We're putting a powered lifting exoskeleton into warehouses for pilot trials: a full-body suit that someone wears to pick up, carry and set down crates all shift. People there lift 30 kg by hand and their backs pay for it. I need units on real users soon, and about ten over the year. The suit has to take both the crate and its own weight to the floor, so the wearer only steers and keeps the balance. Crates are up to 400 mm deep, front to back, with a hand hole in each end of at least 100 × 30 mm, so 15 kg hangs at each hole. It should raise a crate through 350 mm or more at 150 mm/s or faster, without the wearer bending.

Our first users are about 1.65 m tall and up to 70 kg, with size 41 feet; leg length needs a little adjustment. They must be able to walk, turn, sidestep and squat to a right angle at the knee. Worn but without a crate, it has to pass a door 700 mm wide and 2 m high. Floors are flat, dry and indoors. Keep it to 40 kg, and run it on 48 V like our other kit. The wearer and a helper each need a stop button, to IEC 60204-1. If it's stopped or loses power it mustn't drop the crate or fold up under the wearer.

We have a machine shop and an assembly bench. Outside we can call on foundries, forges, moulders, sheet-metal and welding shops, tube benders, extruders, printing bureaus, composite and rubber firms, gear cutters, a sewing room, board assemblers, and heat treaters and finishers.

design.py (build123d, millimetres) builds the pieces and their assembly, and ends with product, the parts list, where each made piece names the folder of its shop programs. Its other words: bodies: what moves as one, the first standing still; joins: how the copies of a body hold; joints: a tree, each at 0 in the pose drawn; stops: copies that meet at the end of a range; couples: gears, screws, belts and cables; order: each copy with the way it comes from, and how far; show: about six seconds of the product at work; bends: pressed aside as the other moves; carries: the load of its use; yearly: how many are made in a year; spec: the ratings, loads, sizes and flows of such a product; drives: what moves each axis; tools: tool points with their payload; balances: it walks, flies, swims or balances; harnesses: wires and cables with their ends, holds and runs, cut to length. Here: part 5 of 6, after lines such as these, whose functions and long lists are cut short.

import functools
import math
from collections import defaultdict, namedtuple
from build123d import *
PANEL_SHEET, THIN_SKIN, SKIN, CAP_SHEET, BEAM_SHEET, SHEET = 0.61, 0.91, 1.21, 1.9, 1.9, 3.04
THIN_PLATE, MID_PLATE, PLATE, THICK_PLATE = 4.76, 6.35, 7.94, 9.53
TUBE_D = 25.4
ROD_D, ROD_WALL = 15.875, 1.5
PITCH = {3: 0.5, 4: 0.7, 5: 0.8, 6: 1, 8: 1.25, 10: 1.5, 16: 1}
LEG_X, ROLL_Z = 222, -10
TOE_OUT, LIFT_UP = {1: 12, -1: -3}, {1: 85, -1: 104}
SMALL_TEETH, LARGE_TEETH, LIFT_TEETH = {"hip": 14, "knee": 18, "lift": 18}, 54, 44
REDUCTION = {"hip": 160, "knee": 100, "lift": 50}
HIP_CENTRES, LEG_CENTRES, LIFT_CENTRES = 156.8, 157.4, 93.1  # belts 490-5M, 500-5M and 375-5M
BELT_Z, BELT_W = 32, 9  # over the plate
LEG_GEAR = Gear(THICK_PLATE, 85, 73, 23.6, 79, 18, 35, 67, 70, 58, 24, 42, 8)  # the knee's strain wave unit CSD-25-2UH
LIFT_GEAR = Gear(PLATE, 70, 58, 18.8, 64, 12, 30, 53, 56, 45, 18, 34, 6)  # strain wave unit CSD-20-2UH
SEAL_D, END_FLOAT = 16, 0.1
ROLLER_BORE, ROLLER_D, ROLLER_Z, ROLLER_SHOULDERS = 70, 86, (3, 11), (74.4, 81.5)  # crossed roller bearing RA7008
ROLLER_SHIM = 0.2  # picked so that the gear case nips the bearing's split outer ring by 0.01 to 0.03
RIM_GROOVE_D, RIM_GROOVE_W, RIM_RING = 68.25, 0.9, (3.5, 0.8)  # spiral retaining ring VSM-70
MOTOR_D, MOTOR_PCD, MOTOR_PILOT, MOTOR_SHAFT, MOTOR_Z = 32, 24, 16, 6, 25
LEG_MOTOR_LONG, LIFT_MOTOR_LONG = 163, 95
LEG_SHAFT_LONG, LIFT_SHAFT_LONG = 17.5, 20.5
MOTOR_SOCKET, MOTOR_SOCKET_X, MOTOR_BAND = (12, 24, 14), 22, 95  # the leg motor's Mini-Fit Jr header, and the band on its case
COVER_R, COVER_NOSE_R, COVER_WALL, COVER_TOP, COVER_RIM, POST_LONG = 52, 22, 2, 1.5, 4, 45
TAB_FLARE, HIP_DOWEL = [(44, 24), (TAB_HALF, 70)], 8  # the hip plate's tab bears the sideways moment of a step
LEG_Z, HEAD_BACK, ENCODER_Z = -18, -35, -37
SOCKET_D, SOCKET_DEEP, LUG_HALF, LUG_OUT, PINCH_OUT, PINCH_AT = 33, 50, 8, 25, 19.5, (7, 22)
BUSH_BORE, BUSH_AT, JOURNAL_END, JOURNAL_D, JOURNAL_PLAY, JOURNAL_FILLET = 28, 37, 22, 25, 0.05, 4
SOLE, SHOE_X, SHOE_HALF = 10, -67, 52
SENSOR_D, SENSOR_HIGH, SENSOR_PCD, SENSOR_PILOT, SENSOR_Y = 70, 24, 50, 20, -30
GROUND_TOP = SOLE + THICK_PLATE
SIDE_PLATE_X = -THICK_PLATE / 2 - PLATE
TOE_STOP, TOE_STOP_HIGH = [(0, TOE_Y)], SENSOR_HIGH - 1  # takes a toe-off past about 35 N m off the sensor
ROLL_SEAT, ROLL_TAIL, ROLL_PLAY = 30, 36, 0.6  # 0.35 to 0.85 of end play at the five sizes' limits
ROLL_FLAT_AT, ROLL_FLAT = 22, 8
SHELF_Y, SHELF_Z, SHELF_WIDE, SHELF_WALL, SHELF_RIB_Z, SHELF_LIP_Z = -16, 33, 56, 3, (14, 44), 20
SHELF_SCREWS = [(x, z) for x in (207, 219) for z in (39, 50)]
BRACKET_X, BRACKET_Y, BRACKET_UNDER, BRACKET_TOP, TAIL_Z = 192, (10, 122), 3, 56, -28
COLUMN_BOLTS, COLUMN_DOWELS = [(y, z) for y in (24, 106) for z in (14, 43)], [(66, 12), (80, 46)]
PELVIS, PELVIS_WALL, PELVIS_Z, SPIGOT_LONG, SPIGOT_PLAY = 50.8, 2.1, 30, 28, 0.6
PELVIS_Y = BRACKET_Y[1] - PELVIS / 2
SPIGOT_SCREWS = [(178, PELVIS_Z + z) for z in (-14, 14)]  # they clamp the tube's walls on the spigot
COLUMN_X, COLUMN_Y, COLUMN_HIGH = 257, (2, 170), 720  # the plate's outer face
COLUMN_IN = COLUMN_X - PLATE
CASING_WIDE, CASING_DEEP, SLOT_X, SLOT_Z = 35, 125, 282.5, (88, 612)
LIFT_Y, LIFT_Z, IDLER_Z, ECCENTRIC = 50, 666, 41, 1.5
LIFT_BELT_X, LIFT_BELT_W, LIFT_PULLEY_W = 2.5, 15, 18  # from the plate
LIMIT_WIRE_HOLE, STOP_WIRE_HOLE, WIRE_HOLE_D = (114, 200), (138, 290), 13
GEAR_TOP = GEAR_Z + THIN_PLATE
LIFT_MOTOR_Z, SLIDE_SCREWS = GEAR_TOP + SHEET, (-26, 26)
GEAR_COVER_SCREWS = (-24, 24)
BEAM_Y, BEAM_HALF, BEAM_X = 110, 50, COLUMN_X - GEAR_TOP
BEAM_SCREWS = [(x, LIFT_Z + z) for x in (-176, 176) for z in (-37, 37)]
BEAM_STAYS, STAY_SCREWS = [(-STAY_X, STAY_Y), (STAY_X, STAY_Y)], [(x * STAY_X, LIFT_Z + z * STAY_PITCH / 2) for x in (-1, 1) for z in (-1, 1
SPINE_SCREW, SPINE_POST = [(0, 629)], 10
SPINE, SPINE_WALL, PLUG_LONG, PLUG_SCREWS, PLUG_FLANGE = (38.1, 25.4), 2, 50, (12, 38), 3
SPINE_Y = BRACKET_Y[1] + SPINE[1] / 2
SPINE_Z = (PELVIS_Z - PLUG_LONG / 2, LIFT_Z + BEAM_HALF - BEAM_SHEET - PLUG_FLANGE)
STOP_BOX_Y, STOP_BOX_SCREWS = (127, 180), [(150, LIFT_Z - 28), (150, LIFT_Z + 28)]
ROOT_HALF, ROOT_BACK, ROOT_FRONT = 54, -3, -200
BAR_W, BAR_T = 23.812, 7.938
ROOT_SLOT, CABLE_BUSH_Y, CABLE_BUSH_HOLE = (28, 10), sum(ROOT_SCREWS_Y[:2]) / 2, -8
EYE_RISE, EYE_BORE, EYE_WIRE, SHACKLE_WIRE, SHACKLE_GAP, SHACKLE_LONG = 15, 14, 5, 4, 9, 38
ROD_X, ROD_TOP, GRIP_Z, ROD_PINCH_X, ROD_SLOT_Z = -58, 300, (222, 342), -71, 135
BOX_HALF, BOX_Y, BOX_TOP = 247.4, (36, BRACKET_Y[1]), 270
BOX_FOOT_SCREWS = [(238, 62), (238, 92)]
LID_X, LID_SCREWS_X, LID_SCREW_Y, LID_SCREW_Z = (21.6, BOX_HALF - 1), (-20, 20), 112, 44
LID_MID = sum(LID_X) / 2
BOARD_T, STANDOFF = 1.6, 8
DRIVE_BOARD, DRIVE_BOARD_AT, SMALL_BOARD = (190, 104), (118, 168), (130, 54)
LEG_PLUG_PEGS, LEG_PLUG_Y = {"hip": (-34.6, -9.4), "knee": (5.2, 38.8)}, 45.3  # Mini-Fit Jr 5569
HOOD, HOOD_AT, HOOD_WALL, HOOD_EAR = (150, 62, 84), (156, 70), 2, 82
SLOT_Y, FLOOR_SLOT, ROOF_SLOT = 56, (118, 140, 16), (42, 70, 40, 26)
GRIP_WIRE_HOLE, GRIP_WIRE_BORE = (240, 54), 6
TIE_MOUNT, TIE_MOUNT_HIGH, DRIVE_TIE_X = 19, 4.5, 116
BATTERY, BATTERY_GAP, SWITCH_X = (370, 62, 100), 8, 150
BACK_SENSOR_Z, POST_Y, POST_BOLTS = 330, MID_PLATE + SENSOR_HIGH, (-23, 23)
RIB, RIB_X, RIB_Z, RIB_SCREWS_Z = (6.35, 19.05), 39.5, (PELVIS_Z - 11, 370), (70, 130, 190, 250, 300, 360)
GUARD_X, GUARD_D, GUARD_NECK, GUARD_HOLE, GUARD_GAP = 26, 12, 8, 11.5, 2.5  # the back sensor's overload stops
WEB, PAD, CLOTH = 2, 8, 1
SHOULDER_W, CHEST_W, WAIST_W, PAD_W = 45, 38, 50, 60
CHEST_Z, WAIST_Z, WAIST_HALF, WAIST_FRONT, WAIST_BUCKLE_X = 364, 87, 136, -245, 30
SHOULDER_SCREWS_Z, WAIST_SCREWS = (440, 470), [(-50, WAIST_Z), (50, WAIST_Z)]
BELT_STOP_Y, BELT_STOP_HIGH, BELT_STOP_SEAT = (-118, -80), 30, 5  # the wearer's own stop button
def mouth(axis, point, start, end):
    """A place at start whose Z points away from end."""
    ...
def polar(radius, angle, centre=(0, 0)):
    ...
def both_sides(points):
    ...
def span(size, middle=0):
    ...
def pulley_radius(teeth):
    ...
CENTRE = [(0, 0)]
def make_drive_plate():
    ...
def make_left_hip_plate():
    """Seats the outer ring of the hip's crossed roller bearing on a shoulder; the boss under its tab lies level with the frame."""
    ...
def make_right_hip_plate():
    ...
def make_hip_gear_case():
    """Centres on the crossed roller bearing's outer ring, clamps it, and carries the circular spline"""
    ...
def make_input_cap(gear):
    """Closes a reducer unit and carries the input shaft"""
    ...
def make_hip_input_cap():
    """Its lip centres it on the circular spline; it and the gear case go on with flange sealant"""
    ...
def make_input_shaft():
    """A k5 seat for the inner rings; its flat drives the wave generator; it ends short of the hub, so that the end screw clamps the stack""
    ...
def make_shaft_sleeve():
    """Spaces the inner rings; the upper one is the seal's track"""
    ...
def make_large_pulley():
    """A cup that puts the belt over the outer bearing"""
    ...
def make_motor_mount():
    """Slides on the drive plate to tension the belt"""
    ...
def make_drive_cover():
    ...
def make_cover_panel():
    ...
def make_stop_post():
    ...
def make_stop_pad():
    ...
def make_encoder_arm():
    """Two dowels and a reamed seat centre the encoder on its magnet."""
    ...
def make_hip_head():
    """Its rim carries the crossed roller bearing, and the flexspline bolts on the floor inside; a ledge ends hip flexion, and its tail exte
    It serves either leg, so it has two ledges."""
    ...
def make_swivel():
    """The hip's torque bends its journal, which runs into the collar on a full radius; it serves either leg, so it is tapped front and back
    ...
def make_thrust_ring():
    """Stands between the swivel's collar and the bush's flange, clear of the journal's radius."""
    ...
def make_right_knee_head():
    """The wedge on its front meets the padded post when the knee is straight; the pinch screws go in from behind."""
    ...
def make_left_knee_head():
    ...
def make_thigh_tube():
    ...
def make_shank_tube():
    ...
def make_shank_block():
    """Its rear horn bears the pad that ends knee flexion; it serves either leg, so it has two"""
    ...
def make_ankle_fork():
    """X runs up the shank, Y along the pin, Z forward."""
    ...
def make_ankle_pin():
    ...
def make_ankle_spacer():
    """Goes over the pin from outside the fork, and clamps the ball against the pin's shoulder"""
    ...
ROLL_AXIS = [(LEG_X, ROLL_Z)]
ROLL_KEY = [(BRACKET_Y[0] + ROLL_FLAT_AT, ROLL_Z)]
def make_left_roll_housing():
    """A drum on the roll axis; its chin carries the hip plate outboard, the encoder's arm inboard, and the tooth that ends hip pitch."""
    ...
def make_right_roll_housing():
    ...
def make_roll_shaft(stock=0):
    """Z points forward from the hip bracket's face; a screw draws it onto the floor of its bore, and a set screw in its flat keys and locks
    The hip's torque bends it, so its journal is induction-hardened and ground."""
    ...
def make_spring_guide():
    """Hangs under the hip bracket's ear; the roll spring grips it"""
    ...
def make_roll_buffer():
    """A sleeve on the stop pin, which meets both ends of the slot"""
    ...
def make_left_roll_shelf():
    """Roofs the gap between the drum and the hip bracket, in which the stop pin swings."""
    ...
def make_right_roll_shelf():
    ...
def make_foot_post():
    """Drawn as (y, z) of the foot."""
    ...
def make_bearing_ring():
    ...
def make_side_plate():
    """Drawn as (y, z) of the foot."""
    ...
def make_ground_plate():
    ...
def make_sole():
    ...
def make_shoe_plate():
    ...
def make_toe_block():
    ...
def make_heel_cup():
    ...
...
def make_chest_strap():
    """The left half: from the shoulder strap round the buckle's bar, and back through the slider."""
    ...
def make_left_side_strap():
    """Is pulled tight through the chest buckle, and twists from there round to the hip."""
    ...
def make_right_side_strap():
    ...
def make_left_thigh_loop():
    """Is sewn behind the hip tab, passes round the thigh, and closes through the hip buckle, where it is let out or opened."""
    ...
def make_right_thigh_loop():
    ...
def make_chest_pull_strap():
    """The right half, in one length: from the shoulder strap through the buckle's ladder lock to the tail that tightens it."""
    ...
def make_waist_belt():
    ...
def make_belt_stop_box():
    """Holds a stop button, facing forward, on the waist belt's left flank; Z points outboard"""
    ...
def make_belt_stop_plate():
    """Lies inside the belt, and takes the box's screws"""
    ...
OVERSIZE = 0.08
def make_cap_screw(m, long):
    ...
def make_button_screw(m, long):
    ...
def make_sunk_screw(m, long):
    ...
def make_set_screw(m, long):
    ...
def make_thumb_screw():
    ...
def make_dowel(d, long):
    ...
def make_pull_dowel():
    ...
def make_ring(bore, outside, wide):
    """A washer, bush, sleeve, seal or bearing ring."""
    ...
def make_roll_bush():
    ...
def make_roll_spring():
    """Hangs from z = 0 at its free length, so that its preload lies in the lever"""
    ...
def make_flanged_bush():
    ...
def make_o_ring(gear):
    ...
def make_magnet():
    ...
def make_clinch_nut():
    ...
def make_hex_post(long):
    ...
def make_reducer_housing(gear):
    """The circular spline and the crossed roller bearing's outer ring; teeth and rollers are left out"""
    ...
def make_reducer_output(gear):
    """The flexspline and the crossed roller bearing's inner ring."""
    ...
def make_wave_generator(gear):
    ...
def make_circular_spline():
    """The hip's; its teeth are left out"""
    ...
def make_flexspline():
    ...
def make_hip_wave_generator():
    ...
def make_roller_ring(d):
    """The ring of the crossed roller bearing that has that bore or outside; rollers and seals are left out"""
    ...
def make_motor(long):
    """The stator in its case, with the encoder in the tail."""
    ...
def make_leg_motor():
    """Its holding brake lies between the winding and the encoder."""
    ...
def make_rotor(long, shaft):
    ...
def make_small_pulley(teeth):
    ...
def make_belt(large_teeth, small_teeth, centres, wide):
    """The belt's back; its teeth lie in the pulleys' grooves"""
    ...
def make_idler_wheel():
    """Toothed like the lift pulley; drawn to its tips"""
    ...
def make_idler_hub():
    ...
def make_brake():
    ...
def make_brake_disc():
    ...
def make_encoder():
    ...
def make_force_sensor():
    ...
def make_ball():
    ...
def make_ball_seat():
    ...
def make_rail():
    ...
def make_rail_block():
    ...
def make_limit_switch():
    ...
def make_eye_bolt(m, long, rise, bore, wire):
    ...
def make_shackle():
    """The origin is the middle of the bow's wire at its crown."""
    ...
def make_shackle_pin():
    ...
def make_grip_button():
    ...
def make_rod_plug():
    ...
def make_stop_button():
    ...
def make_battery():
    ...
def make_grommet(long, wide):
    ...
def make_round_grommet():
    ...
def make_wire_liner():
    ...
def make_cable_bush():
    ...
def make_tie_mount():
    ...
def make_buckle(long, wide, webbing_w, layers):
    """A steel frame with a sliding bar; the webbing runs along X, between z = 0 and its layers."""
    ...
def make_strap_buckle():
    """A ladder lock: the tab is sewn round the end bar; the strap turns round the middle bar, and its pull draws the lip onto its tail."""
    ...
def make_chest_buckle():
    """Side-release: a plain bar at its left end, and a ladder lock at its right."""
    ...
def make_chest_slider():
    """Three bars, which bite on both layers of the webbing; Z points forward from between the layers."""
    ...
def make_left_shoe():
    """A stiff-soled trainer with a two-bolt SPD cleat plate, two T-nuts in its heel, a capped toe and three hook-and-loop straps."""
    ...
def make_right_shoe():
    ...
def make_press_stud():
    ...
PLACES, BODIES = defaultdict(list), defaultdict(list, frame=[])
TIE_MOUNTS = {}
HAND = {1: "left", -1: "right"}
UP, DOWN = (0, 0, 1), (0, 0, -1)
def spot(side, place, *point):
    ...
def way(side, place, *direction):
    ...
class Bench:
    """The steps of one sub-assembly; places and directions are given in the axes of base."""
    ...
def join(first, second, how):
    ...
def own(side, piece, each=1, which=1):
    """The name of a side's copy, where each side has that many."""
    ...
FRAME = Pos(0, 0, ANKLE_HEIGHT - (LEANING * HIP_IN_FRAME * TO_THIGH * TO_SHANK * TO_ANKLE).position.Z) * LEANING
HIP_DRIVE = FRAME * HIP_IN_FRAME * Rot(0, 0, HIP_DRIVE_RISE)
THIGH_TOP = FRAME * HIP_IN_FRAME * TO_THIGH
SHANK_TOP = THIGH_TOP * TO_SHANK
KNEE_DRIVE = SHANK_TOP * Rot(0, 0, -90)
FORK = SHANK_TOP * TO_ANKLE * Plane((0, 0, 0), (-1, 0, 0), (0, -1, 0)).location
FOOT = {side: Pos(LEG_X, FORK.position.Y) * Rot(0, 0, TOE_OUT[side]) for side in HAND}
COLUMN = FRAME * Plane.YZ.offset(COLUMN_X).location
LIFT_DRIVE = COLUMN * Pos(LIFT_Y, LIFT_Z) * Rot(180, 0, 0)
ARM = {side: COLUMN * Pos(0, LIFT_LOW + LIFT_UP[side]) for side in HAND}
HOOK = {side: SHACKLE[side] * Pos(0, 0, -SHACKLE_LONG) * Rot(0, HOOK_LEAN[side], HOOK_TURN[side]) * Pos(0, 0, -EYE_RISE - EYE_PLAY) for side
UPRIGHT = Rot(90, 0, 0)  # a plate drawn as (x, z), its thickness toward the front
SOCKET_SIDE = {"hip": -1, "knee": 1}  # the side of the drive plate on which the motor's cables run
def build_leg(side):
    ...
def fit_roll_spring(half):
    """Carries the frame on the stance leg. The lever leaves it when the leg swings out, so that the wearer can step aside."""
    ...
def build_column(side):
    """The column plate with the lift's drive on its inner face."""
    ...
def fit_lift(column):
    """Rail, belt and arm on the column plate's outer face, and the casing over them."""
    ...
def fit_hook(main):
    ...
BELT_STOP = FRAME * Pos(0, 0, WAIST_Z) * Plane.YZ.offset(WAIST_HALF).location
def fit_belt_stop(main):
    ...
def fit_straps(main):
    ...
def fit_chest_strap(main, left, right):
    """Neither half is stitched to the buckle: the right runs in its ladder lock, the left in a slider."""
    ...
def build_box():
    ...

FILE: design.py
def build_all():
    main = Bench(1, FRAME, "frame")
    sides = {side: main.at(FRAME, side=side) for side in HAND}
    front, back = span(PELVIS, PELVIS_Y)
    pelvis = main.put("Pelvis tube")
    for half in sides.values():
        bracket = half.put("{} hip bracket", come=(1, 0, 0))
        half.screws("button", 8, 16, "Y", SPIGOT_SCREWS, front, 1)
        half.screws("button", 8, 16, "Y", SPIGOT_SCREWS, back)
        join(half.many("Dowel 6", "X", COLUMN_DOWELS, COLUMN_IN - 13, 0), bracket, "press")
        for loom, pegs in LEG_PLUG_PEGS.items():
            half.tie_mount(f"{loom} root", pelvis, (DRIVE_BOARD_AT[0] + half.side * sum(pegs) / 2, front, PELVIS_Z - 10), DOWN, (0, -1, 0))
        half.put("{} roll shelf", come=(0, -1, 0))
        half.screws("button", 4, 10, "Y", SHELF_SCREWS, BRACKET_Y[0] - SHELF_WALL, 1)
    main.step([main.copy("Guard post", mouth("Y", point, RIB_BACK - GUARD_GAP, 0)) for point in GUARDS], (0, -1, 0))
    main.screws("button", 5, 12, "Y", GUARDS, back)
    main.put("Spine", come=(0, 1, 0))
    main.put("Foot plug", Pos(0, back + SPINE_WALL, SPINE_Z[0]), DOWN)
    main.screws("cap", 6, 18, "Y", PLUG_LOW, back - PELVIS_WALL, 1)
    main.put("Head plug", Pos(0, CARRIER_Y - SPINE_WALL, SPINE_Z[1]), travel=90)
    main.screws("button", 6, 12, "Y", PLUG_HIGH, CARRIER_Y)
    main.many("Spine post", "Y", SPINE_SCREW, back, SPINE_Y)
    main.put("Top beam", come=(0, -1, 0), travel=80)
    main.step([main.copy("Beam stay", Pos(x - MID_PLATE / 2, BEAM_Y + BEAM_SHEET, LIFT_Z) * Plane.YZ.location) for x, _ in BEAM_STAYS], (0, 1, 0))
    main.screws("button", 4, 8, "Y", SPINE_SCREW, BEAM_Y, 1)
    for face, toward in zip(span(2 * BEAM_HALF, LIFT_Z), (1, -1)):
        main.screws("button", 4, 8, "Z", BEAM_STAYS, face, toward)
    main.put("Hanging eye", Pos(0, SPINE_Y, LIFT_Z + BEAM_HALF))
    main.group("equipment box", build_box(), (0, -1, 0), 160)
    main.screws("button", 4, 8, "Z", both_sides(BOX_FOOT_SCREWS), BRACKET_TOP + SKIN)
    for side, half in sides.items():
        column = half.at(COLUMN)
        column.group("column", build_column(side), travel=180)
        column.screws("sunk", 8, 20, "Z", COLUMN_BOLTS, 0)
        fit_lift(column)
    main.screws("button", 4, 10, "Y", BEAM_SCREWS, BEAM_Y, 1)
    for side, half in sides.items():
        drive = half.at(LIFT_DRIVE)
        drive.put("Gear cover", path=[[round(100 * v, 2) for v in drive.way(*move)] for move in (UP, (-1, 0, 0))])
        drive.screws("button", 3, 8, "X", [(y, PLATE / 2) for y in GEAR_COVER_SCREWS], -LIFT_Y, 1)
        half.group("leg", build_leg(side), (0, -1, 0), 260)
        half.screws("cap", 6, 16, "Y", ROLL_AXIS, BRACKET_Y[0] + ROLL_TAIL)
        half.many("Set screw M6x20", "X", ROLL_KEY, LEG_X - ROLL_FLAT - 20, LEG_X, 30)
        fit_roll_spring(half)
        fit_hook(half)
    main.screws("button", 4, 8, "Y", STAY_SCREWS, BEAM_Y, 1)  # after the gear covers, which slide over their places
    main.put("Beam back", Pos(0, COLUMN_Y[1] + SKIN, 0) * UPRIGHT, (0, 1, 0))
    main.screws("button", 4, 8, "Y", BEAM_BACK_SCREWS, COLUMN_Y[1] + SKIN)
    stop, column = Bench(-1, COLUMN, "frame"), sides[-1].at(COLUMN)
    stop.put("Stop box", Pos(0, LIFT_Z))
    stop.put("Stop button nut", mouth("X", (LIFT_Z, 19), STOP_BOX_Y[1] - 6.5, 0), DOWN)
    stop.put("Stop button", mouth("X", (LIFT_Z, 19), STOP_BOX_Y[1], 0), (1, 0, 0))
    column.group("stop box", stop)
    column.screws("cap", 4, 10, "Z", STOP_BOX_SCREWS, 4)
    main.step([main.copy("Board hood", Pos(side * HOOD_AT[0], HOOD_AT[1], BOX_TOP)) for side in HAND], travel=100)
    main.screws("button", 3, 6, "Z", HOOD_SCREWS, BOX_TOP + 3)
    main.step([main.copy("Box lid", Pos(side * LID_MID, 0, 0)) for side in HAND], (0, 1, 0), 80)
    main.screws("button", 3, 6, "Z", LID_TOP_SCREWS, BOX_TOP + THIN_SKIN)
    main.screws("button", 3, 6, "Y", [(x, LID_SCREW_Z) for x in LID_HOLES_X], back + THIN_SKIN)

    seat = Bench(1, FRAME, "frame")
    seat.put("Force sensor", mouth("Y", (0, BACK_SENSOR_Z), POST_Y, back))
    seat.put("Sensor post", mouth("Y", (0, BACK_SENSOR_Z), POST_Y, 0), (0, 1, 0))
    seat.screws("cap", 6, 16, "Y", BACK_SENSOR_SCREWS, POST_Y + 7)
    plate = seat.put("Back plate", Pos(0, MID_PLATE, 0) * UPRIGHT, (0, -1, 0))
    seat.screws("button", 6, 16, "Y", BACK_SENSOR_SCREWS, 0, 1)
    ribs = seat.step([seat.copy("Back rib", Pos(side * RIB_X, 0)) for side in HAND], (0, 1, 0))
    seat.screws("sunk", 4, 14, "Y", RIB_SCREWS, 0, 1)
    seat.put("Guard bar", Pos(0, RIB_BACK + THIN_PLATE, 0) * UPRIGHT, (0, 1, 0))
    seat.screws("cap", 4, 14, "Y", GUARD_BAR_SCREWS, RIB_BACK + THIN_PLATE)
    join(foam := seat.put("Back pad", UPRIGHT, (0, -1, 0)), plate, "glue")
    sewn = Bench(1, FRAME * UPRIGHT, "frame")
    border = sewn.put("Back pad border")
    join(sewn.put("Back pad cover"), border, "sew")
    seat.group("back pad cover", sewn, (0, -1, 0))
    join(border, foam, "glue")
    for name, z in (("high", 240), ("low", 165)):
        seat.tie_mount(name, ribs[0], (RIB_X + RIB[0] / 2, RIB_BACK - RIB[1] / 2, z), UP, (1, 0, 0))
    main.group("back plate", seat, (0, -1, 0), 160)
    main.many("Crush sleeve", "Y", POST_HOLES, back + SPINE_WALL, 0)
    carrier = main.put("Battery carrier", come=(0, 1, 0))
    main.screws("cap", 6, 45, "Y", POST_HOLES, CARRIER_Y + BEAM_SHEET)
    main.many("Wide washer M5", "Y", GUARDS, RIB_BACK - GUARD_GAP, back)
    main.screws("button", 5, 10, "Y", GUARDS, RIB_BACK - GUARD_GAP - 1.2, 1)
    for half in sides.values():
        join(half.put("Battery stop", Pos(0, 0, BACK_SENSOR_Z), (0, 1, 0), flip=0), carrier, "glue")
    main.put("Battery", Pos(0, BATTERY_Y, BACK_SENSOR_Z), (0, 1, 0), 80)
    main.many("Thumb screw", "Z", BATTERY_SCREWS, BACK_SENSOR_Z + BATTERY[2] / 2 + BEAM_SHEET, 0)
    belt = main.put("Waist belt", in_place="threaded")
    main.many("Wide washer M5", "Y", WAIST_SCREWS, -WEB, 0)
    main.screws("button", 5, 10, "Y", WAIST_SCREWS, -WEB - 1.2, 1)
    fit_belt_stop(main)
    buckle = main.put("Waist buckle", mouth("Y", (WAIST_BUCKLE_X, WAIST_Z), WAIST_FRONT, WAIST_FRONT - 1), along=belt)
    join(belt, buckle, "clamp")  # the buckle's bar pinches the free end
    fit_chest_strap(main, *map(fit_straps, sides.values()))
    return main.steps


ORDER = build_all()


# ======== Wiring

def motor_nets(axis):
    return [f"{axis}_U", f"{axis}_V", f"{axis}_W", "+5V", "GND", f"{axis}_A", f"{axis}_B", "VBRAKE", f"{axis}_BRAKE"]


def encoder_nets(axis):
    return ["+5V", "GND", f"{axis}_JOINT_A", f"{axis}_JOINT_B"]


CAN_NODE, M8_COLOURS = ["+5V", "CANH", "GND", "CANL"], ["brown", "white", "blue", "black"]  # M8, 4 pins, CiA 303-1
PINS = {
    "hip": motor_nets("HIP") + encoder_nets("HIP"),
    "knee": motor_nets("KNEE") + encoder_nets("KNEE") + CAN_NODE,
    "lift": motor_nets("LIFT"),
    "column": ["+5V", "GND", "LIMIT_LOW", "+5V", "GND", "LIMIT_HIGH", "RAISE", "GND", "LOWER"],
    "bus": ["VLOGIC", "GND", "CANH", "CANL", "STO", "GND"],
    "link": ["VLOGIC", "GND", "STO", "MAIN", "PRECHARGE", "VM_SENSE", "LOOP"],
    "stop": ["+12V", "LOOP_MID", "+12V", "STO_MID"],
    "belt stop": ["LOOP_MID", "LOOP", "STO_MID", "STO_LOOP"],
}
CORE_COLOURS = ["brown", "white", "green", "yellow", "grey", "pink", "blue"]
MOTOR_CABLE, DATA_CABLE = ("3x0.75 robot cable", 5.7), ("4x0.14 screened robot cable", 4.4)
BRAKE_CABLE = ("2x0.14 robot cable", 3.2)
FOOT_CABLE, GRIP_CABLE = ("4x0.14 white screened robot cable", 4.4), ("3x0.14 white robot cable", 3.5)
HARNESSES = []


class Harness:
    """Its points are given for the left side, in the axes of a place."""

    def __init__(self, name, side, board, ref, after, **plug):
        self.side, self.pin = side, 0
        self.name, self.holds, self.runs, self.wires, self.cables = name, {}, [], [], []
        self.ends = {"plug": {"board": board, "ref": ref, **plug}} if board else {}
        HARNESSES.append({"name": name, "after": after, "ends": self.ends, "holds": self.holds, "runs": self.runs, "wires": self.wires, "cables": self.cables})

    def points(self, place, *points):
        return [spot(self.side, place, *point) for point in points]

    def end(self, name, on, place, at, out, by="lead", **more):
        self.ends[name] = {"on": on, "by": by, "at": spot(self.side, place, *at), "out": way(self.side, place, *out), **more}

    def socket(self, board, ref):
        self.ends["socket"] = {"board": board, "ref": ref}

    def tie(self, name, on, place, at, along, how="tie"):
        self.holds[name] = {how: on, "at": spot(self.side, place, *at), "along": way(self.side, place, *along)}

    def mount(self, name, bundle):
        self.tie(name, *TIE_MOUNTS[self.side, name], (0, 0, TIE_MOUNT_HIGH + bundle / 2), (1, 0, 0))

    def run(self, *via, **more):
        self.runs.append({"via": list(via), **more})

    def cable(self, kind, to, nets, amps, colours=CORE_COLOURS):
        """Takes the next pins at both ends."""
        taken = sum(len(other["cores"]) for other in self.cables if other["to"] == to)
        cores = [[net, str(self.pin + k), str(taken + k), colour, amps] for k, (net, colour) in enumerate(zip(nets, colours), 1)]
        self.cables.append({"kind": kind[0], "d": kind[1], "from": "plug", "to": to, "cores": cores})
        self.pin += len(nets)

    def pair(self, size, to, nets, amps, colours=("black", "red")):
        self.wires += [[net, f"plug.{self.pin + k}", f"{to}.{k}", f"{size} {colour}", amps] for k, (net, colour) in enumerate(zip(nets, colours), 1)]


def leg_loom(side, axis, drive, centres, which):
    """From the drive board out of the box's floor, and from a drive plate to its motor and joint encoder."""
    loom = Harness(f"{HAND[side].title()} {axis}", side, own(side, "Drive board"), f"J{3 - which}", f"@{HAND[side]} leg")
    motor, down = own(side, "Leg motor", 2, which), SOCKET_SIDE[axis]
    tail = drive * Pos(centres, 0, THICK_PLATE + MOTOR_Z - LEG_MOTOR_LONG) * Rot(0, 0, 90 * down)
    encoder = drive * Pos(0, 0, ENCODER_Z - SHEET - 6) * Rot(0, 0, 45 * down)
    loom.mount(f"{axis} root", 13)
    loom.mount(axis, 13)
    loom.tie("case", motor, tail, (MOTOR_D / 2 + 4.5, 0, 58), UP)
    loom.end("motor", motor, tail, (MOTOR_SOCKET_X, 0, MOTOR_SOCKET[2]), UP, "Mini-Fit 2x5", row=way(side, tail, 0, 1, 0))
    loom.end("encoder", own(side, "Joint encoder", 2, which), encoder, (11, 0, 0), (1, 0, 0), "JST GH 4", row=way(side, encoder, 0, 1, 0))
    loom.run("plug", 89, f"{axis} root")
    loom.run(axis, 110, *loom.points(drive, (130, 34 * down, -33)), "case", 33, "motor")
    loom.run(axis, 156, *loom.points(drive, (100, 40 * down, -25), (55, 42 * down, -44)), "encoder")
    loom.cable(MOTOR_CABLE, "motor", PINS[axis][:3], 7)
    loom.cable(DATA_CABLE, "motor", PINS[axis][3:7], 0.05)
    loom.cable(BRAKE_CABLE, "motor", PINS[axis][7:9], 0.15)
    loom.cable(DATA_CABLE, "encoder", PINS[axis][9:13], 0.05)
    return loom


def wire_leg(side):
    hip = leg_loom(side, "hip", HIP_DRIVE, HIP_CENTRES, 2)
    hip.run("hip root", {1: 220, -1: 185}[side], "hip", cover="spiral")

    knee = leg_loom(side, "knee", KNEE_DRIVE, LEG_CENTRES, 1)
    knee.tie("thigh", own(side, "Thigh tube"), THIGH_TOP, (192, 0, LEG_Z - TUBE_D / 2 - 6.5), (1, -2, 0))
    knee.tie("shank", own(side, "Shank tube"), SHANK_TOP, (150, -TUBE_D / 2 - 2.3, LEG_Z), (1, 0, 0))
    knee.tie("fork", own(side, "Ankle fork"), FORK, (74, *polar(SOCKET_D / 2 + 2.3, 62)), (1, 0, 0))
    knee.tie("foot", own(side, "Side plate"), FOOT[side], (SIDE_PLATE_X - 2.3, -67, 74), UP)
    knee.end("sensor", own(side, "Force sensor"), FOOT[side], (*polar(SENSOR_D / 2, -30, (SHOE_X, SENSOR_Y)), GROUND_TOP + 8), (*polar(1, -30), 0), "M8 4", exit=list(UP))
    knee.run("knee root", 490, *knee.points(FRAME, (150, 75, -150), (180, 20, -280)), "thigh",
             405, *knee.points(THIGH_TOP, (250, -130, -30), (340, -140, -15)), "knee", cover="spiral")  # a wider loop, or this loom kinks
    knee.run("knee", 195, "shank", 112, "fork", 192, *knee.points(FOOT[side], (-10, -65, 150)), "foot", 44, "sensor")
    knee.cable(FOOT_CABLE, "sensor", CAN_NODE, 0.2, M8_COLOURS)


def wire_lift(side):
    loom = Harness(f"{HAND[side].title()} lift", side, own(side, "Drive board"), "J3", f"@{HAND[side]} column", fitted_in_place=True)
    groove = LIFT_DRIVE * Pos(0, 0, GEAR_TOP) * Rot(0, 0, 20)
    for name, z in (("low", 415), ("high", 560)):
        loom.tie(name, "Spine-1", FRAME, (SPINE[0] / 2 + 4.8, SPINE_Y, z + 6 * side), UP)
    loom.end("motor", own(side, "Lift motor"), LIFT_DRIVE, (LIFT_CENTRES, 0, LIFT_MOTOR_Z + LIFT_MOTOR_LONG), UP, "Micro-Fit 2x4", row=way(side, LIFT_DRIVE, 1, 0, 0))
    loom.end("brake", own(side, "Lift brake"), groove, (23, 0, 6), (1, 0, 0), "solder", after=own(side, "Lift brake"))
    loom.run("plug", 300, *loom.points(FRAME, (85, 108, 218), (44, 82, 270)), "low", 147, "high", cover="spiral")
    loom.run("high", 148, "motor")
    loom.run("high", {1: 296, -1: 308}[side], *loom.points(FRAME, (30, SPINE_Y, 626)), *loom.points(groove, (85, 0, 12), (85, 0, -2.4), (40, 0, -2.4), (34, 0, 5)), "brake", dressed=True)
    loom.cable(MOTOR_CABLE, "motor", PINS["lift"][:3], 2.5)
    loom.cable(DATA_CABLE, "motor", PINS["lift"][3:7], 0.05)
    loom.pair("AWG24 PTFE", "brake", PINS["lift"][7:], 0.1, ("red", "black"))


def wire_column(side):
    loom = Harness(f"{HAND[side].title()} column", side, own(side, "Drive board"), "J4", own(side, "Limit switch", 2, 2), fitted_in_place=True)
    grip = Harness(f"{HAND[side].title()} grip", side, None, None, own(side, "Shackle pin"))
    arm, rod = ARM[side], HOOK[side] * Pos(ROD_X, 0)
    pair = arm * Pos(-533, -188, -SHEET - 4) * Rot(0, 0, 25)
    loom.mount("roof", 7.5)
    for name in ("limit 1", "limit 2", "column", "arm"):
        loom.mount(name, GRIP_CABLE[1])
    loom.tie("root", own(side, "Cable bush"), arm, (CABLE_BUSH_Y + CABLE_BUSH_HOLE, BAR_T / 2 - ROOT_HALF, BAR_W / 2), (0, 1, 0), "by")
    inline = {"by": "JST SM 3", "row": way(side, pair, 0, 1, 0), "fitted_in_place": True}
    loom.end("grip", own(side, "Inner arm plate"), pair, (0, 0, 0), (1, 0, 0), mates=f"{grip.name}.plug", **inline)
    grip.end("plug", own(side, "Inner arm plate"), pair, (0, 0, 0), (-1, 0, 0), mates=f"{loom.name}.grip", **inline)
    through = loom.points(COLUMN, (*LIMIT_WIRE_HOLE, -25), (*LIMIT_WIRE_HOLE, -PLATE))
    over_plate = loom.points(COLUMN * Pos(*LIMIT_WIRE_HOLE), (0, -20, 5), (0, 20, 5))
    for k, (name, toward) in enumerate((("low", 1), ("high", -1))):
        loom.end(name, own(side, "Limit switch", 2, k + 1), COLUMN * Pos(*LIMITS[k]), (13, 3.5 * toward, 4), (0, toward, 0), "JST PH 3", row=way(side, COLUMN, 1, 0, 0))
        loom.cable(("3x0.14 cable", 3.5), name, PINS["column"][3 * k:3 * k + 3], 0.02)
    loom.run("plug", 130, "roof", cover="sleeve")
    loom.run("roof", 162, *through, *over_plate[:1], "low")
    loom.run("roof", 201, *through, *over_plate[1:], "limit 1", 156, "limit 2", 95, "high")
    # On the right arm a braided sleeve covers the grip's cable where it passes two cut edges.
    loom.run("roof", 195, *loom.points(FRAME, (225, 75, 245), (*GRIP_WIRE_HOLE, BOX_TOP), (242, 34, 325)), "column",
             335, *loom.points(arm, (-16, -98 - LIFT_UP[side] / 2, -2)), "root",
             380, *loom.points(arm, (-80, -28, 10), (-210, -36, 12)), "arm", 165, *loom.points(arm, (-440, -152, 12), (-490, -172, -3)), "grip")
    loom.cable(GRIP_CABLE, "grip", PINS["column"][6:], 0.01)

    grip.mount("nose", GRIP_CABLE[1])
    grip.tie("rod", own(side, "Grip rod"), rod, (0, ROD_D / 2 + 1.9, ROD_SLOT_Z - 28), UP)
    grip.end("button", own(side, "Grip button"), rod, (0, 0, GRIP_Z[1] - 20), DOWN)
    grip.run("plug", 38, "nose", 128, *grip.points(rod, (24, 2, 96), (12, 24, 76)), "rod",
             223, *grip.points(rod, (0, 6, ROD_SLOT_Z), (0, 0, ROD_SLOT_Z + 40)), "button")
    grip.cable(GRIP_CABLE, "button", PINS["column"][6:], 0.01)


def over_the_roof(start_x, side, z, end_x):
    """From a hood's open back, down through a side's roof slot, to a socket of its drive board."""
    return [spot(1, FRAME, *p) for p in ((start_x, 108, z + 12), (math.copysign(70, start_x), 112, z), (side * ROOF_SLOT[0], 62, BOX_TOP), (end_x, 95, 225))]


def wire_boards():
    last = "Battery-1"
    for side, ref in ((1, "J2"), (-1, "J3")):
        board, middle = own(side, "Drive board"), side * DRIVE_BOARD_AT[0]
        feed = Harness(f"{HAND[side].title()} feed", 1, "Power board-1", ref, "Board hood-1", keyed="either socket serves")
        feed.socket(board, "J5")
        feed.run("plug", {1: 450, -1: 320}[side], *over_the_roof(-140 - 13 * side, side, 300, middle + 30 - 12 * side), "socket", cover="twisted")
        feed.pair("AWG16 silicone", "socket", ["GND", f"VM_{HAND[side].upper()}>VM"], 10.5)
        bus = Harness(f"{HAND[side].title()} bus", 1, "Control board-1", ref, "Board hood-1", keyed="either socket serves")
        bus.socket(board, "J6")
        bus.run("plug", {1: 325, -1: 450}[side], *over_the_roof(130 - 11 * side, side, 298, middle - 30 - 12 * side), "socket")
        bus.cable(("6x0.14 twisted-pair cable", 4.6), "socket", PINS["bus"], 0.2)

    link = Harness("Link", 1, "Control board-1", "J1", "Board hood-1")
    link.socket("Power board-1", "J5")
    link.run("plug", 375, *link.points(FRAME, (100, 112, 308), (0, 112, 285), (-100, 112, 308)), "socket")
    link.cable(("7x0.14 cable", 4.7), "socket", PINS["link"], 0.4)

    sensor = Harness("Back sensor", 1, "Control board-1", "J4", last)
    sensor.end("sensor", "Force sensor-3", FRAME, (0, MID_PLATE + 16, BACK_SENSOR_Z + SENSOR_D / 2), UP)
    sensor.run("plug", 345, *sensor.points(FRAME, (155, 115, 325), (100, 128, 335), (55, 85, 380), (16, 38, 400)), "sensor")
    sensor.cable(DATA_CABLE, "sensor", CAN_NODE, 0.2, M8_COLOURS)

    pack = Harness("Battery", -1, "Power board-1", "J1", last)
    pack.end("pack", last, FRAME, (BATTERY[0] / 2, BATTERY_Y, BACK_SENSOR_Z), (1, 0, 0))
    pack.run("plug", 180, *pack.points(FRAME, (205, 115, 330), (222, 160, 330)), "pack")
    pack.pair("AWG12 silicone", "pack", ["GND", "VBAT"], 22)

    stop = Harness("Stop", -1, "Power board-1", "J4", "Board hood-1", fitted_in_place=True)
    for name in ("stop 1", "stop 2"):
        stop.mount(name, 3.9)
    stop.end("button", "Stop button-1", COLUMN, (STOP_BOX_Y[1] - 24, LIFT_Z - 2, 19), (-3, -1, 0))
    stop.run("plug", 354, *stop.points(FRAME, (135, 112, 310), (200, 136, 292)), *stop.points(COLUMN, (*STOP_WIRE_HOLE, -PLATE), (STOP_WIRE_HOLE[0], STOP_WIRE_HOLE[1] + 8, 5)), "stop 1", 110, "stop 2",
             122, *stop.points(COLUMN, (STOP_WIRE_HOLE[0], LIFT_Z - BEAM_HALF, 4)), "button")
    stop.cable(("4x0.14 cable", 3.9), "button", PINS["stop"], 0.15)

    belt = Harness("Belt stop", 1, "Power board-1", "J6", TIE_MOUNTS[1, "low"][0])
    for name in ("high", "low"):
        belt.mount(name, 3.9)
    belt.end("button", "Stop button-2", BELT_STOP, (BELT_STOP_Y[0] + 24, 0, BELT_STOP_HIGH / 2), (1, 0, 0))
    for end in belt.ends.values():
        end["after"] = "@left belt stop"
    belt.run("plug", 330, *belt.points(FRAME, (-105, 105, 335), (-68, 112, 315), (-55, 70, 298), (10, 40, 285), (46, 28, 275)), "high", 76, "low",
             230, *belt.points(FRAME, (70, 16, 105), (125, -8, WAIST_Z)), "button")
    belt.cable(("4x0.14 cable", 3.9), "button", PINS["belt stop"], 0.15)


# Supply rails
#   VBAT    battery behind its own switch and protection, 48 V, 22 A rated and 40 A for seconds, 30 A fuse on the power board
#   VM      VBAT behind the precharge and main MOSFET switches, read back by the controller; 15 A fuse and an AWG16 feed
#           to each drive board, whose mean draw the controller holds to 10.5 A
#   VLOGIC  VBAT behind a 2 A fuse, ahead of the switches; by the link and bus cables to all boards
#   +12V    0.5 A converters: the stop loops on the power board, the modules' logic on each drive board
#   +5V     0.5 A converters on the control board and each drive board: encoders, force sensors, limit switches
#   VBRAKE  VM behind a 1 A fuse and a switch on each drive board, which is on only while STO is high and VM is over 36 V
# Drivers and inputs, on each side's drive board
#   hip motor (7 A, 14 A peak), its encoder and brake (0.15 A), the joint encoder               module A1 and Q1, J1, hip loom
#   knee motor (7 A, 14 A peak), its encoder and brake (0.15 A), joint encoder, foot sensor     module A2, Q2 and CAN, J2, knee loom
#   lift motor (2.5 A, 5 A peak), its encoder and the brake (0.1 A)                             module A3 and Q3, J3, lift loom
#   two limit switches and the grip's raise and lower switch                                    inputs of A3, J4, column loom and grip lead
# A leg motor's module reads its winding's temperature; the controller refuses a new lift before the case passes 50 C, and parks a standing leg on its brakes.
# CAN is one line from foot sensor to foot sensor, whose terminators are switched on; the back sensor is a 0.35 m stub in its middle.
# Two stop buttons lie in series, the wearer's on the waist belt and a helper's behind the right column. The stop is of category 1 (IEC 60204-1):
# the controller reads the loop at once, halts the lifts and lets a lifted foot come down. After 1 s a timer on the power board takes STO from
# all six modules and from VBRAKE, and after 1.5 s a second one opens the main switch. A flat pack or a blown fuse drops VBRAKE at once.
# All six spring-applied brakes then hold: the legs carry frame and load to the floor, and the wearer opens buckles and shoes and steps out.
for side in HAND:
    wire_leg(side)
    wire_lift(side)
    wire_column(side)
wire_boards()


def copies(piece, shape):
    return [place * shape for place in PLACES[piece]]


if __name__ == "__main__":
    assembly = Compound(children=[
        *copies("Drive plate", make_drive_plate()),  # Drive plate
        *copies("Left hip plate", make_left_hip_plate()),  # Left hip plate
        *copies("Right hip plate", make_right_hip_plate()),  # Right hip plate
        *copies("Hip gear case", make_hip_gear_case()),  # Hip gear case
        *copies("Hip input cap", make_hip_input_cap()),  # Hip input cap
        *copies("Input cap", make_input_cap(LIFT_GEAR)),  # Input cap
        *copies("Leg input cap", make_input_cap(LEG_GEAR)),  # Leg input cap
        *copies("Input shaft", make_input_shaft()),  # Input shaft
        *copies("Shaft sleeve", make_shaft_sleeve()),  # Shaft sleeve
        *copies("Large pulley", make_large_pulley()),  # Large pulley
        *copies("Motor mount", make_motor_mount()),  # Motor mount
        *copies("Drive cover", make_drive_cover()),  # Drive cover
        *copies("Cover panel", make_cover_panel()),  # Cover panel
        *copies("Stop post", make_stop_post()),  # Stop post
        *copies("Stop pad", make_stop_pad()),  # Stop pad
        *copies("Encoder arm", make_encoder_arm()),  # Encoder arm
        *copies("Hip head", make_hip_head()),  # Hip head
        *copies("Swivel", make_swivel()),  # Swivel
        *copies("Thrust ring", make_thrust_ring()),  # Thrust ring
        *copies("Left knee head", make_left_knee_head()),  # Left knee head
        *copies("Right knee head", make_right_knee_head()),  # Right knee head
        *copies("Thigh tube", make_thigh_tube()),  # Thigh tube
        *copies("Shank tube", make_shank_tube()),  # Shank tube
        *copies("Shank block", make_shank_block()),  # Shank block
        *copies("Ankle fork", make_ankle_fork()),  # Ankle fork
        *copies("Ankle pin", make_ankle_pin()),  # Ankle pin
        *copies("Ankle spacer", make_ankle_spacer()),  # Ankle spacer
        *copies("Left roll housing", make_left_roll_housing()),  # Left roll housing
        *copies("Right roll housing", make_right_roll_housing()),  # Right roll housing
        *copies("Roll shaft", make_roll_shaft()),  # Roll shaft
        *copies("Spring guide", make_spring_guide()),  # Spring guide
        *copies("Roll buffer", make_roll_buffer()),  # Roll buffer
        *copies("Foot post", make_foot_post()),  # Foot post
        *copies("Bearing ring", make_bearing_ring()),  # Bearing ring
        *copies("Side plate", make_side_plate()),  # Side plate

        *copies("Ground plate", make_ground_plate()),  # Ground plate
        *copies("Sole", make_sole()),  # Sole
        *copies("Shoe plate", make_shoe_plate()),  # Shoe plate
        *copies("Toe block", make_toe_block()),  # Toe block
        *copies("Heel cup", make_heel_cup()),  # Heel cup
        *copies("Left hip bracket", make_left_hip_bracket()),  # Left hip bracket
        *copies("Right hip bracket", make_right_hip_bracket()),  # Right hip bracket
        *copies("Pelvis tube", make_pelvis_tube()),  # Pelvis tube
        *copies("Spine", make_spine()),  # Spine
        *copies("Foot plug", make_foot_plug()),  # Foot plug
        *copies("Head plug", make_head_plug()),  # Head plug
        *copies("Left column plate", make_left_column_plate()),  # Left column plate
        *copies("Right column plate", make_right_column_plate()),  # Right column plate
        *copies("Front panel", make_front_panel()),  # Front panel
        *copies("Rear panel", make_rear_panel()),  # Rear panel
        *copies("Left casing", make_left_casing()),  # Left casing
        *copies("Right casing", make_right_casing()),  # Right casing
        *copies("Side cap", make_side_cap()),  # Side cap
        *copies("Top cap", make_top_cap()),  # Top cap
        *copies("Lift pulley", make_lift_pulley()),  # Lift pulley
        *copies("Idler axle", make_idler_axle()),  # Idler axle
        *copies("Carriage", make_carriage()),  # Carriage
        *copies("Belt clamp", make_belt_clamp()),  # Belt clamp
        *copies("Gear plate", make_gear_plate()),  # Gear plate
        *copies("Brake hub", make_brake_hub()),  # Brake hub
        *copies("Gear cover", make_gear_cover()),  # Gear cover
        *copies("Beam cleat", make_beam_cleat()),  # Beam cleat
        *copies("Top beam", make_top_beam()),  # Top beam
        *copies("Beam back", make_beam_back()),  # Beam back
        *copies("Stop box", make_stop_box()),  # Stop box
        *copies("Inner arm plate", make_inner_arm_plate()),  # Inner arm plate
        *copies("Left arm plate", make_left_arm_plate()),  # Left arm plate
        *copies("Right arm plate", make_right_arm_plate()),  # Right arm plate
        *copies("Top chord", make_top_chord()),  # Top chord
        *copies("Bottom chord", make_bottom_chord()),  # Bottom chord
        *copies("Root bar", make_root_bar()),  # Root bar
        *copies("Nose block", make_nose_block()),  # Nose block
        *copies("Hook bar", make_hook_bar()),  # Hook bar
        *copies("Rod clamp", make_rod_clamp()),  # Rod clamp
        *copies("Hook plate", make_hook_plate()),  # Hook plate
        *copies("Claw", make_claw()),  # Claw
        *copies("Grip rod", make_grip_rod()),  # Grip rod
        *copies("Grip", make_grip()),  # Grip
        *copies("Equipment box", make_equipment_box()),  # Equipment box
        *copies("Box lid", make_box_lid()),  # Box lid
        *copies("Board hood", make_board_hood()),  # Board hood
        *copies("Battery carrier", make_battery_carrier()),  # Battery carrier
        *copies("Drive board", make_drive_board()),  # Drive board
        *copies("Control board", make_control_board()),  # Control board
        *copies("Power board", make_power_board()),  # Power board
        *copies("Sensor post", make_sensor_post()),  # Sensor post
        *copies("Back plate", make_back_plate()),  # Back plate
        *copies("Back rib", make_back_rib()),  # Back rib
        *copies("Guard bar", make_guard_bar()),  # Guard bar
        *copies("Guard post", make_guard_post()),  # Guard post
        *copies("Back pad", make_back_pad()),  # Back pad
        *copies("Back pad cover", make_back_pad_cover()),  # Back pad cover
        *copies("Back pad border", make_back_pad_border()),  # Back pad border
        *copies("Shoulder strap", make_shoulder_strap()),  # Shoulder strap
        *copies("Shoulder pad", make_shoulder_pad()),  # Shoulder pad
        *copies("Pad cover", make_pad_cover()),  # Pad cover
        *copies("Pad gusset", make_pad_gusset()),  # Pad gusset
        *copies("Pad flap", make_pad_flap()),  # Pad flap
        *copies("Chest tab", make_chest_tab()),  # Chest tab
        *copies("Hip tab", make_hip_tab()),  # Hip tab
        *copies("Chest strap", make_chest_strap()),  # Chest strap
        *copies("Left side strap", make_left_side_strap()),  # Left side strap
        *copies("Right side strap", make_right_side_strap()),  # Right side strap
        *copies("Left thigh loop", make_left_thigh_loop()),  # Left thigh loop
        *copies("Right thigh loop", make_right_thigh_loop()),  # Right thigh loop
        *copies("Chest pull strap", make_chest_pull_strap()),  # Chest pull strap
        *copies("Waist belt", make_waist_belt()),  # Waist belt
        *copies("Foot cap", make_foot_cap()),  # Foot cap
        *copies("Crush sleeve", make_crush_sleeve()),  # Crush sleeve
        *copies("Left roll shelf", make_left_roll_shelf()),  # Left roll shelf
        *copies("Right roll shelf", make_right_roll_shelf()),  # Right roll shelf
        *copies("Edge strip", make_edge_strip()),  # Edge strip
        *copies("Beam stay", make_beam_stay()),  # Beam stay
        *copies("Battery stop", make_battery_stop()),  # Battery stop
        *copies("Belt stop box", make_belt_stop_box()),  # Belt stop box
        *copies("Belt stop plate", make_belt_stop_plate()),  # Belt stop plate
        *copies("Motor slide", make_motor_slide()),  # Motor slide
        *copies("Lift stop", make_lift_stop()),  # Lift stop
        *copies("Lift buffer", make_lift_buffer()),  # Lift buffer
        *copies("Reducer housing", make_reducer_housing(LIFT_GEAR)),  # Reducer housing
        *copies("Reducer output", make_reducer_output(LIFT_GEAR)),  # Reducer output
        *copies("Wave generator", make_wave_generator(LIFT_GEAR)),  # Wave generator
        *copies("Hip reducer housing", make_circular_spline()),  # Hip reducer housing
        *copies("Hip reducer output", make_flexspline()),  # Hip reducer output
        *copies("Hip wave generator", make_hip_wave_generator()),  # Hip wave generator
        *copies("Knee reducer housing", make_reducer_housing(LEG_GEAR)),  # Knee reducer housing
        *copies("Knee reducer output", make_reducer_output(LEG_GEAR)),  # Knee reducer output
        *copies("Knee wave generator", make_wave_generator(LEG_GEAR)),  # Knee wave generator
        *copies("Leg motor", make_leg_motor()),  # Leg motor
        *copies("Leg rotor", make_rotor(LEG_MOTOR_LONG, LEG_SHAFT_LONG)),  # Leg rotor
        *copies("Lift motor", make_motor(LIFT_MOTOR_LONG)),  # Lift motor
        *copies("Lift rotor", make_rotor(LIFT_MOTOR_LONG, LIFT_SHAFT_LONG)),  # Lift rotor
        *copies("Small pulley", make_small_pulley(SMALL_TEETH["knee"])),  # Small pulley
        *copies("Hip pulley", make_small_pulley(SMALL_TEETH["hip"])),  # Hip pulley
        *copies("Hip belt", make_belt(LARGE_TEETH, SMALL_TEETH["hip"], HIP_CENTRES, BELT_W)),  # Hip belt
        *copies("Leg belt", make_belt(LARGE_TEETH, SMALL_TEETH["knee"], LEG_CENTRES, BELT_W)),  # Leg belt
        *copies("Motor belt", make_belt(LARGE_TEETH, SMALL_TEETH["lift"], LIFT_CENTRES, BELT_W)),  # Motor belt
        *copies("Lift belt", make_belt(LIFT_TEETH, LIFT_TEETH, LIFT_Z - IDLER_Z, LIFT_BELT_W)),  # Lift belt
        *copies("Idler wheel", make_idler_wheel()),  # Idler wheel
        *copies("Idler hub", make_idler_hub()),  # Idler hub
        *copies("Lift brake", make_brake()),  # Lift brake
        *copies("Brake disc", make_brake_disc()),  # Brake disc
        *copies("Joint encoder", make_encoder()),  # Joint encoder
        *copies("Encoder magnet", make_magnet()),  # Encoder magnet
        *copies("Force sensor", make_force_sensor()),  # Force sensor
        *copies("Rail", make_rail()),  # Rail
        *copies("Rail block", make_rail_block()),  # Rail block
        *copies("Limit switch", make_limit_switch()),  # Limit switch
        *copies("Bearing 6800 inner", make_ring(10, 12.9, 5)),  # Bearing 6800 inner
        *copies("Bearing 6800 outer", make_ring(13, 19, 5)),  # Bearing 6800 outer
        *copies("Bearing RA7008 inner", make_roller_ring(ROLLER_BORE)),  # Bearing RA7008 inner
        *copies("Bearing RA7008 outer", make_roller_ring(ROLLER_D)),  # Bearing RA7008 outer
        *copies("Bearing shim", make_ring(ROLLER_SHOULDERS[1], ROLLER_D - 0.2, ROLLER_SHIM)),  # Bearing shim
        *copies("Spiral ring", make_ring(RIM_GROOVE_D, RIM_GROOVE_D + 2 * RIM_RING[0], RIM_RING[1])),  # Spiral ring
        *copies("Roll bush", make_roll_bush()),  # Roll bush
        *copies("Roll spring", make_roll_spring()),  # Roll spring
        *copies("Ankle ball", make_ball()),  # Ankle ball
        *copies("Ankle ball seat", make_ball_seat()),  # Ankle ball seat
        *copies("Swivel bush", make_ring(JOURNAL_D, BUSH_BORE + OVERSIZE, 15)),  # Swivel bush
        *copies("Flanged bush", make_flanged_bush()),  # Flanged bush
        *copies("Shaft seal", make_ring(12, SEAL_D + OVERSIZE, 3)),  # Shaft seal
        *copies("Cap O-ring", make_o_ring(LIFT_GEAR)),  # Cap O-ring
        *copies("Leg cap O-ring", make_o_ring(LEG_GEAR)),  # Leg cap O-ring
        *copies("Eye bolt", make_eye_bolt(6, 12, EYE_RISE, EYE_BORE, EYE_WIRE)),  # Eye bolt
        *copies("Hanging eye", make_eye_bolt(10, 18, 24, 25, 8)),  # Hanging eye
        *copies("Shackle", make_shackle()),  # Shackle
        *copies("Shackle pin", make_shackle_pin()),  # Shackle pin
        *copies("Grip button", make_grip_button()),  # Grip button
        *copies("Rod plug", make_rod_plug()),  # Rod plug
        *copies("Stop button", make_stop_button()),  # Stop button
        *copies("Stop button nut", make_ring(16, 21, 4)),  # Stop button nut
        *copies("Limit magnet", make_magnet()),  # Limit magnet
        *copies("Roll stop pin", make_pull_dowel()),  # Roll stop pin
        *copies("Battery", make_battery()),  # Battery
        *copies("Floor grommet", make_grommet(*FLOOR_SLOT[1:])),  # Floor grommet
        *copies("Roof grommet", make_grommet(*ROOF_SLOT[2:])),  # Roof grommet
        *copies("Round grommet", make_round_grommet()),  # Round grommet
        *copies("Wire liner", make_wire_liner()),  # Wire liner
        *copies("Tie mount", make_tie_mount()),  # Tie mount
        *copies("Cable bush", make_cable_bush()),  # Cable bush
        *copies("Left shoe", make_left_shoe()),  # Left shoe
        *copies("Right shoe", make_right_shoe()),  # Right shoe
        *copies("Strap buckle", make_strap_buckle()),  # Strap buckle
        *copies("Waist buckle", make_buckle(62, 64, WAIST_W, 1)),  # Waist buckle
        *copies("Chest buckle", make_chest_buckle()),  # Chest buckle
        *copies("Chest slider", make_chest_slider()),  # Chest slider
        *copies("Press stud", make_press_stud()),  # Press stud
        *copies("Long post", make_hex_post(POST_LONG)),  # Long post
        *copies("Short post", make_hex_post(CASING_WIDE)),  # Short post
        *copies("Toe stop", make_hex_post(TOE_STOP_HIGH)),  # Toe stop
        *copies("Spine post", make_hex_post(SPINE_POST)),  # Spine post
        *copies("Thumb screw", make_thumb_screw()),  # Thumb screw
        *copies("Standoff", make_ring(3, 4.2, STANDOFF)),  # Standoff
        *copies("Clinch nut", make_clinch_nut()),  # Clinch nut
        *copies("Dowel 3", make_dowel(3, 8)),  # Dowel 3
        *copies("Long dowel", make_dowel(6, 30)),  # Long dowel
        *copies("Dowel 6", make_dowel(6, 20)),  # Dowel 6
        *copies("Dowel 8", make_dowel(HIP_DOWEL, 20)),  # Dowel 8
        *copies("Wide washer M4", make_ring(4.3, 12, 1)),  # Wide washer M4
        *copies("Wide washer M5", make_ring(5.3, 15, 1.2)),  # Wide washer M5
        *copies("Set screw", make_set_screw(3, 8)),  # Set screw
        *copies("Set screw M3x4", make_set_screw(3, 4)),  # Set screw M3x4
        *copies("Set screw M3x5", make_set_screw(3, 5)),  # Set screw M3x5
        *copies("Set screw M6x20", make_set_screw(6, 20)),  # Set screw M6x20
        *copies("Button screw M3x5", make_button_screw(3, 5)),  # Button screw M3x5
        *copies("Button screw M3x6", make_button_screw(3, 6)),  # Button screw M3x6
        *copies("Button screw M3x8", make_button_screw(3, 8)),  # Button screw M3x8
        *copies("Button screw M4x8", make_button_screw(4, 8)),  # Button screw M4x8
        *copies("Button screw M4x10", make_button_screw(4, 10)),  # Button screw M4x10
        *copies("Button screw M5x10", make_button_screw(5, 10)),  # Button screw M5x10
        *copies("Button screw M5x12", make_button_screw(5, 12)),  # Button screw M5x12
        *copies("Button screw M6x12", make_button_screw(6, 12)),  # Button screw M6x12
        *copies("Button screw M6x16", make_button_screw(6, 16)),  # Button screw M6x16
        *copies("Button screw M8x16", make_button_screw(8, 16)),  # Button screw M8x16
        *copies("Cap screw M3x8", make_cap_screw(3, 8)),  # Cap screw M3x8
        *copies("Cap screw M3x10", make_cap_screw(3, 10)),  # Cap screw M3x10
        *copies("Cap screw M3x12", make_cap_screw(3, 12)),  # Cap screw M3x12
        *copies("Cap screw M3x30", make_cap_screw(3, 30)),  # Cap screw M3x30
        *copies("Cap screw M3x35", make_cap_screw(3, 35)),  # Cap screw M3x35
        *copies("Cap screw M4x8", make_cap_screw(4, 8)),  # Cap screw M4x8
        *copies("Cap screw M4x10", make_cap_screw(4, 10)),  # Cap screw M4x10
        *copies("Cap screw M4x14", make_cap_screw(4, 14)),  # Cap screw M4x14
        *copies("Cap screw M4x20", make_cap_screw(4, 20)),  # Cap screw M4x20
        *copies("Cap screw M4x25", make_cap_screw(4, 25)),  # Cap screw M4x25
        *copies("Cap screw M5x16", make_cap_screw(5, 16)),  # Cap screw M5x16
        *copies("Cap screw M5x20", make_cap_screw(5, 20)),  # Cap screw M5x20
        *copies("Cap screw M5x25", make_cap_screw(5, 25)),  # Cap screw M5x25
        *copies("Cap screw M6x8", make_cap_screw(6, 8)),  # Cap screw M6x8
        *copies("Cap screw M6x14", make_cap_screw(6, 14)),  # Cap screw M6x14
        *copies("Cap screw M6x16", make_cap_screw(6, 16)),  # Cap screw M6x16
        *copies("Cap screw M6x18", make_cap_screw(6, 18)),  # Cap screw M6x18
        *copies("Cap screw M6x30", make_cap_screw(6, 30)),  # Cap screw M6x30
        *copies("Cap screw M6x45", make_cap_screw(6, 45)),  # Cap screw M6x45
        *copies("Cap screw M6x60", make_cap_screw(6, 60)),  # Cap screw M6x60
        *copies("Cap screw M8x20", make_cap_screw(8, 20)),  # Cap screw M8x20
        *copies("Countersunk screw M3x6", make_sunk_screw(3, 6)),  # Countersunk screw M3x6
        *copies("Countersunk screw M3x8", make_sunk_screw(3, 8)),  # Countersunk screw M3x8
        *copies("Countersunk screw M3x10", make_sunk_screw(3, 10)),  # Countersunk screw M3x10
        *copies("Countersunk screw M3x30", make_sunk_screw(3, 30)),  # Countersunk screw M3x30
        *copies("Countersunk screw M4x12", make_sunk_screw(4, 12)),  # Countersunk screw M4x12
        *copies("Countersunk screw M4x14", make_sunk_screw(4, 14)),  # Countersunk screw M4x14
        *copies("Countersunk screw M6x16", make_sunk_screw(6, 16)),  # Countersunk screw M6x16
        *copies("Countersunk screw M8x20", make_sunk_screw(8, 20)),  # Countersunk screw M8x20
    ])


def made(folder, material, finish, **more):
    return {"folder": folder, "material": material, "finish": finish, **more}


def bought(name, finish=None, grams=None, **more):
    return {"bought": name, **{key: value for key, value in (("finish", finish), ("grams", grams)) if value}, **more}


def thread(male, m, start, end):
    return {"male": male, "d": m, "pitch": PITCH[m], "from": list(start), "to": list(end)}


def tapped(m, points, start, end):
    return [thread(False, m, (*p, start), (*p, end)) for p in points]


def stride(hand):
    poses = ({"hip": 32, "knee": 62, "ankle.turn": 10}, {"hip": 28, "knee": 30, "ankle.turn": 13}, {"hip": 0, "knee": 0, "ankle.turn": 0})
    return [{"move": {f"{hand} {name}": value for name, value in pose.items()}, "seconds": 0.45} for pose in poses]


def small_pulley(teeth, grams):
    return bought(f"timing pulley HTD 5M, {teeth} teeth, bore 6, flanged", "aluminium", grams,
                  threads=[thread(False, 3, (pulley_radius(teeth), 0, 0), (MOTOR_SHAFT / 2, 0, 0))])


def post_threads(long):
    return [thread(True, 4, (0, 0, 0), (0, 0, -6))] + tapped(4, CENTRE, long, max(long - 10, 3))


AL5052, AL6061, AL7075, STAINLESS = "aluminium 5052-H32", "aluminium 6061-T6", "aluminium 7075-T6", "stainless steel 303"
PU = "rubber PU"
BRIGHT, BLACK, RED, WEBBING = "aluminium", "black anodised", "#c8202a paint", "#2c2d33 fabric"
REDUCER = {kind: f"strain wave reducer unit CSD-{size}-{REDUCTION[kind]}-2UH, with crossed roller bearing" for kind, size in (("knee", 25), ("lift", 20))}
REDUCER["hip"] = f"strain wave reducer component set CSG-25-{REDUCTION['hip']}-2A"
CROSSED_ROLLER = "crossed roller bearing RA7008UU, 70 x 86 x 8, sealed"
LEG_MOTOR = "brushless servo motor 32 mm, 48 V 300 W, 12000 rpm, with spring-applied brake 0.4 N m, absolute encoder and winding temperature on RS-485"
LIFT_MOTOR = "brushless servo motor 32 mm, 48 V 100 W, 8000 rpm, with absolute encoder"
BRAKE = "spring-applied brake 46 mm, 0.6 N m, 48 V 5 W"
IDLER = "flanged idler pulley HTD 5M, 44 teeth, on ball bearings, bore 17"
STOP_BUTTON = "emergency stop button 16 mm with ring nut, 2 NC, 30 V 2 A"
BALL_JOINT = "spherical plain bearing GEH10C, 10 x 22 x 12"

product = {
    "name": "Powered lifting exoskeleton",
    "yearly": 10,
    "pieces": {
        "Drive plate": made("drive_plate", AL7075, BRIGHT),
        "Left hip plate": made("left_hip_plate", AL7075, BLACK),
        "Right hip plate": made("right_hip_plate", AL7075, BLACK),
        "Hip gear case": made("hip_gear_case", AL7075, BRIGHT),
        "Hip input cap": made("hip_input_cap", AL6061, BRIGHT),
        "Input cap": made("input_cap", AL6061, BRIGHT),
        "Leg input cap": made("leg_input_cap", AL6061, BRIGHT),
        "Input shaft": made("input_shaft", STAINLESS, "stainless steel"),
        "Shaft sleeve": made("shaft_sleeve", STAINLESS, "stainless steel"),
        "Large pulley": made("large_pulley", AL6061, BRIGHT),
        "Motor mount": made("motor_mount", AL6061, BRIGHT),
        "Drive cover": made("drive_cover", "PA12", "black paint"),
        "Cover panel": made("cover_panel", AL5052, RED),
        "Stop post": made("stop_post", AL6061, BRIGHT),
        "Stop pad": made("stop_pad", "rubber NR", "black rubber"),
        "Encoder arm": made("encoder_arm", AL6061, BRIGHT),
        "Hip head": made("hip_head", AL7075, BRIGHT),
        "Swivel": made("swivel", AL7075, BRIGHT),
        "Thrust ring": made("thrust_ring", AL7075, BRIGHT),
        "Left knee head": made("left_knee_head", AL7075, BRIGHT),
        "Right knee head": made("right_knee_head", AL7075, BRIGHT),
        "Thigh tube": made("thigh_tube", AL7075, BRIGHT),
        "Shank tube": made("shank_tube", AL7075, BRIGHT),
        "Shank block": made("shank_block", AL7075, BRIGHT),
        "Ankle fork": made("ankle_fork", AL7075, BRIGHT),
        "Ankle pin": made("ankle_pin", STAINLESS, "stainless steel"),
        "Ankle spacer": made("ankle_spacer", STAINLESS, "stainless steel"),
        "Left roll housing": made("left_roll_housing", AL7075, BLACK),
        "Right roll housing": made("right_roll_housing", AL7075, BLACK),
        "Roll shaft": made("roll_shaft", "alloy steel 42CrMo4", "blackened steel"),
        "Spring guide": made("spring_guide", AL6061, BRIGHT),
        "Roll buffer": made("roll_buffer", PU, "black rubber"),
        "Foot post": made("foot_post", AL7075, BRIGHT),
        "Bearing ring": made("bearing_ring", AL6061, BRIGHT),
        "Side plate": made("side_plate", AL6061, BRIGHT),
        "Ground plate": made("ground_plate", AL6061, BRIGHT),
        "Sole": made("sole", "rubber NR", "dark grey rubber"),
        "Shoe plate": made("shoe_plate", AL6061, BRIGHT),
        "Toe block": made("toe_block", AL6061, BRIGHT),
        "Heel cup": made("heel_cup", AL5052, BRIGHT),
        "Left hip bracket": made("left_hip_bracket", AL6061, BRIGHT),
        "Right hip bracket": made("right_hip_bracket", AL6061, BRIGHT),
        "Pelvis tube": made("pelvis_tube", AL6061, BRIGHT),
        "Spine": made("spine", AL6061, BRIGHT),
        "Foot plug": made("foot_plug", AL6061, BRIGHT),
        "Head plug": made("head_plug", AL6061, BRIGHT),
        "Left column plate": made("left_column_plate", AL6061, BRIGHT),
        "Right column plate": made("right_column_plate", AL6061, BRIGHT),
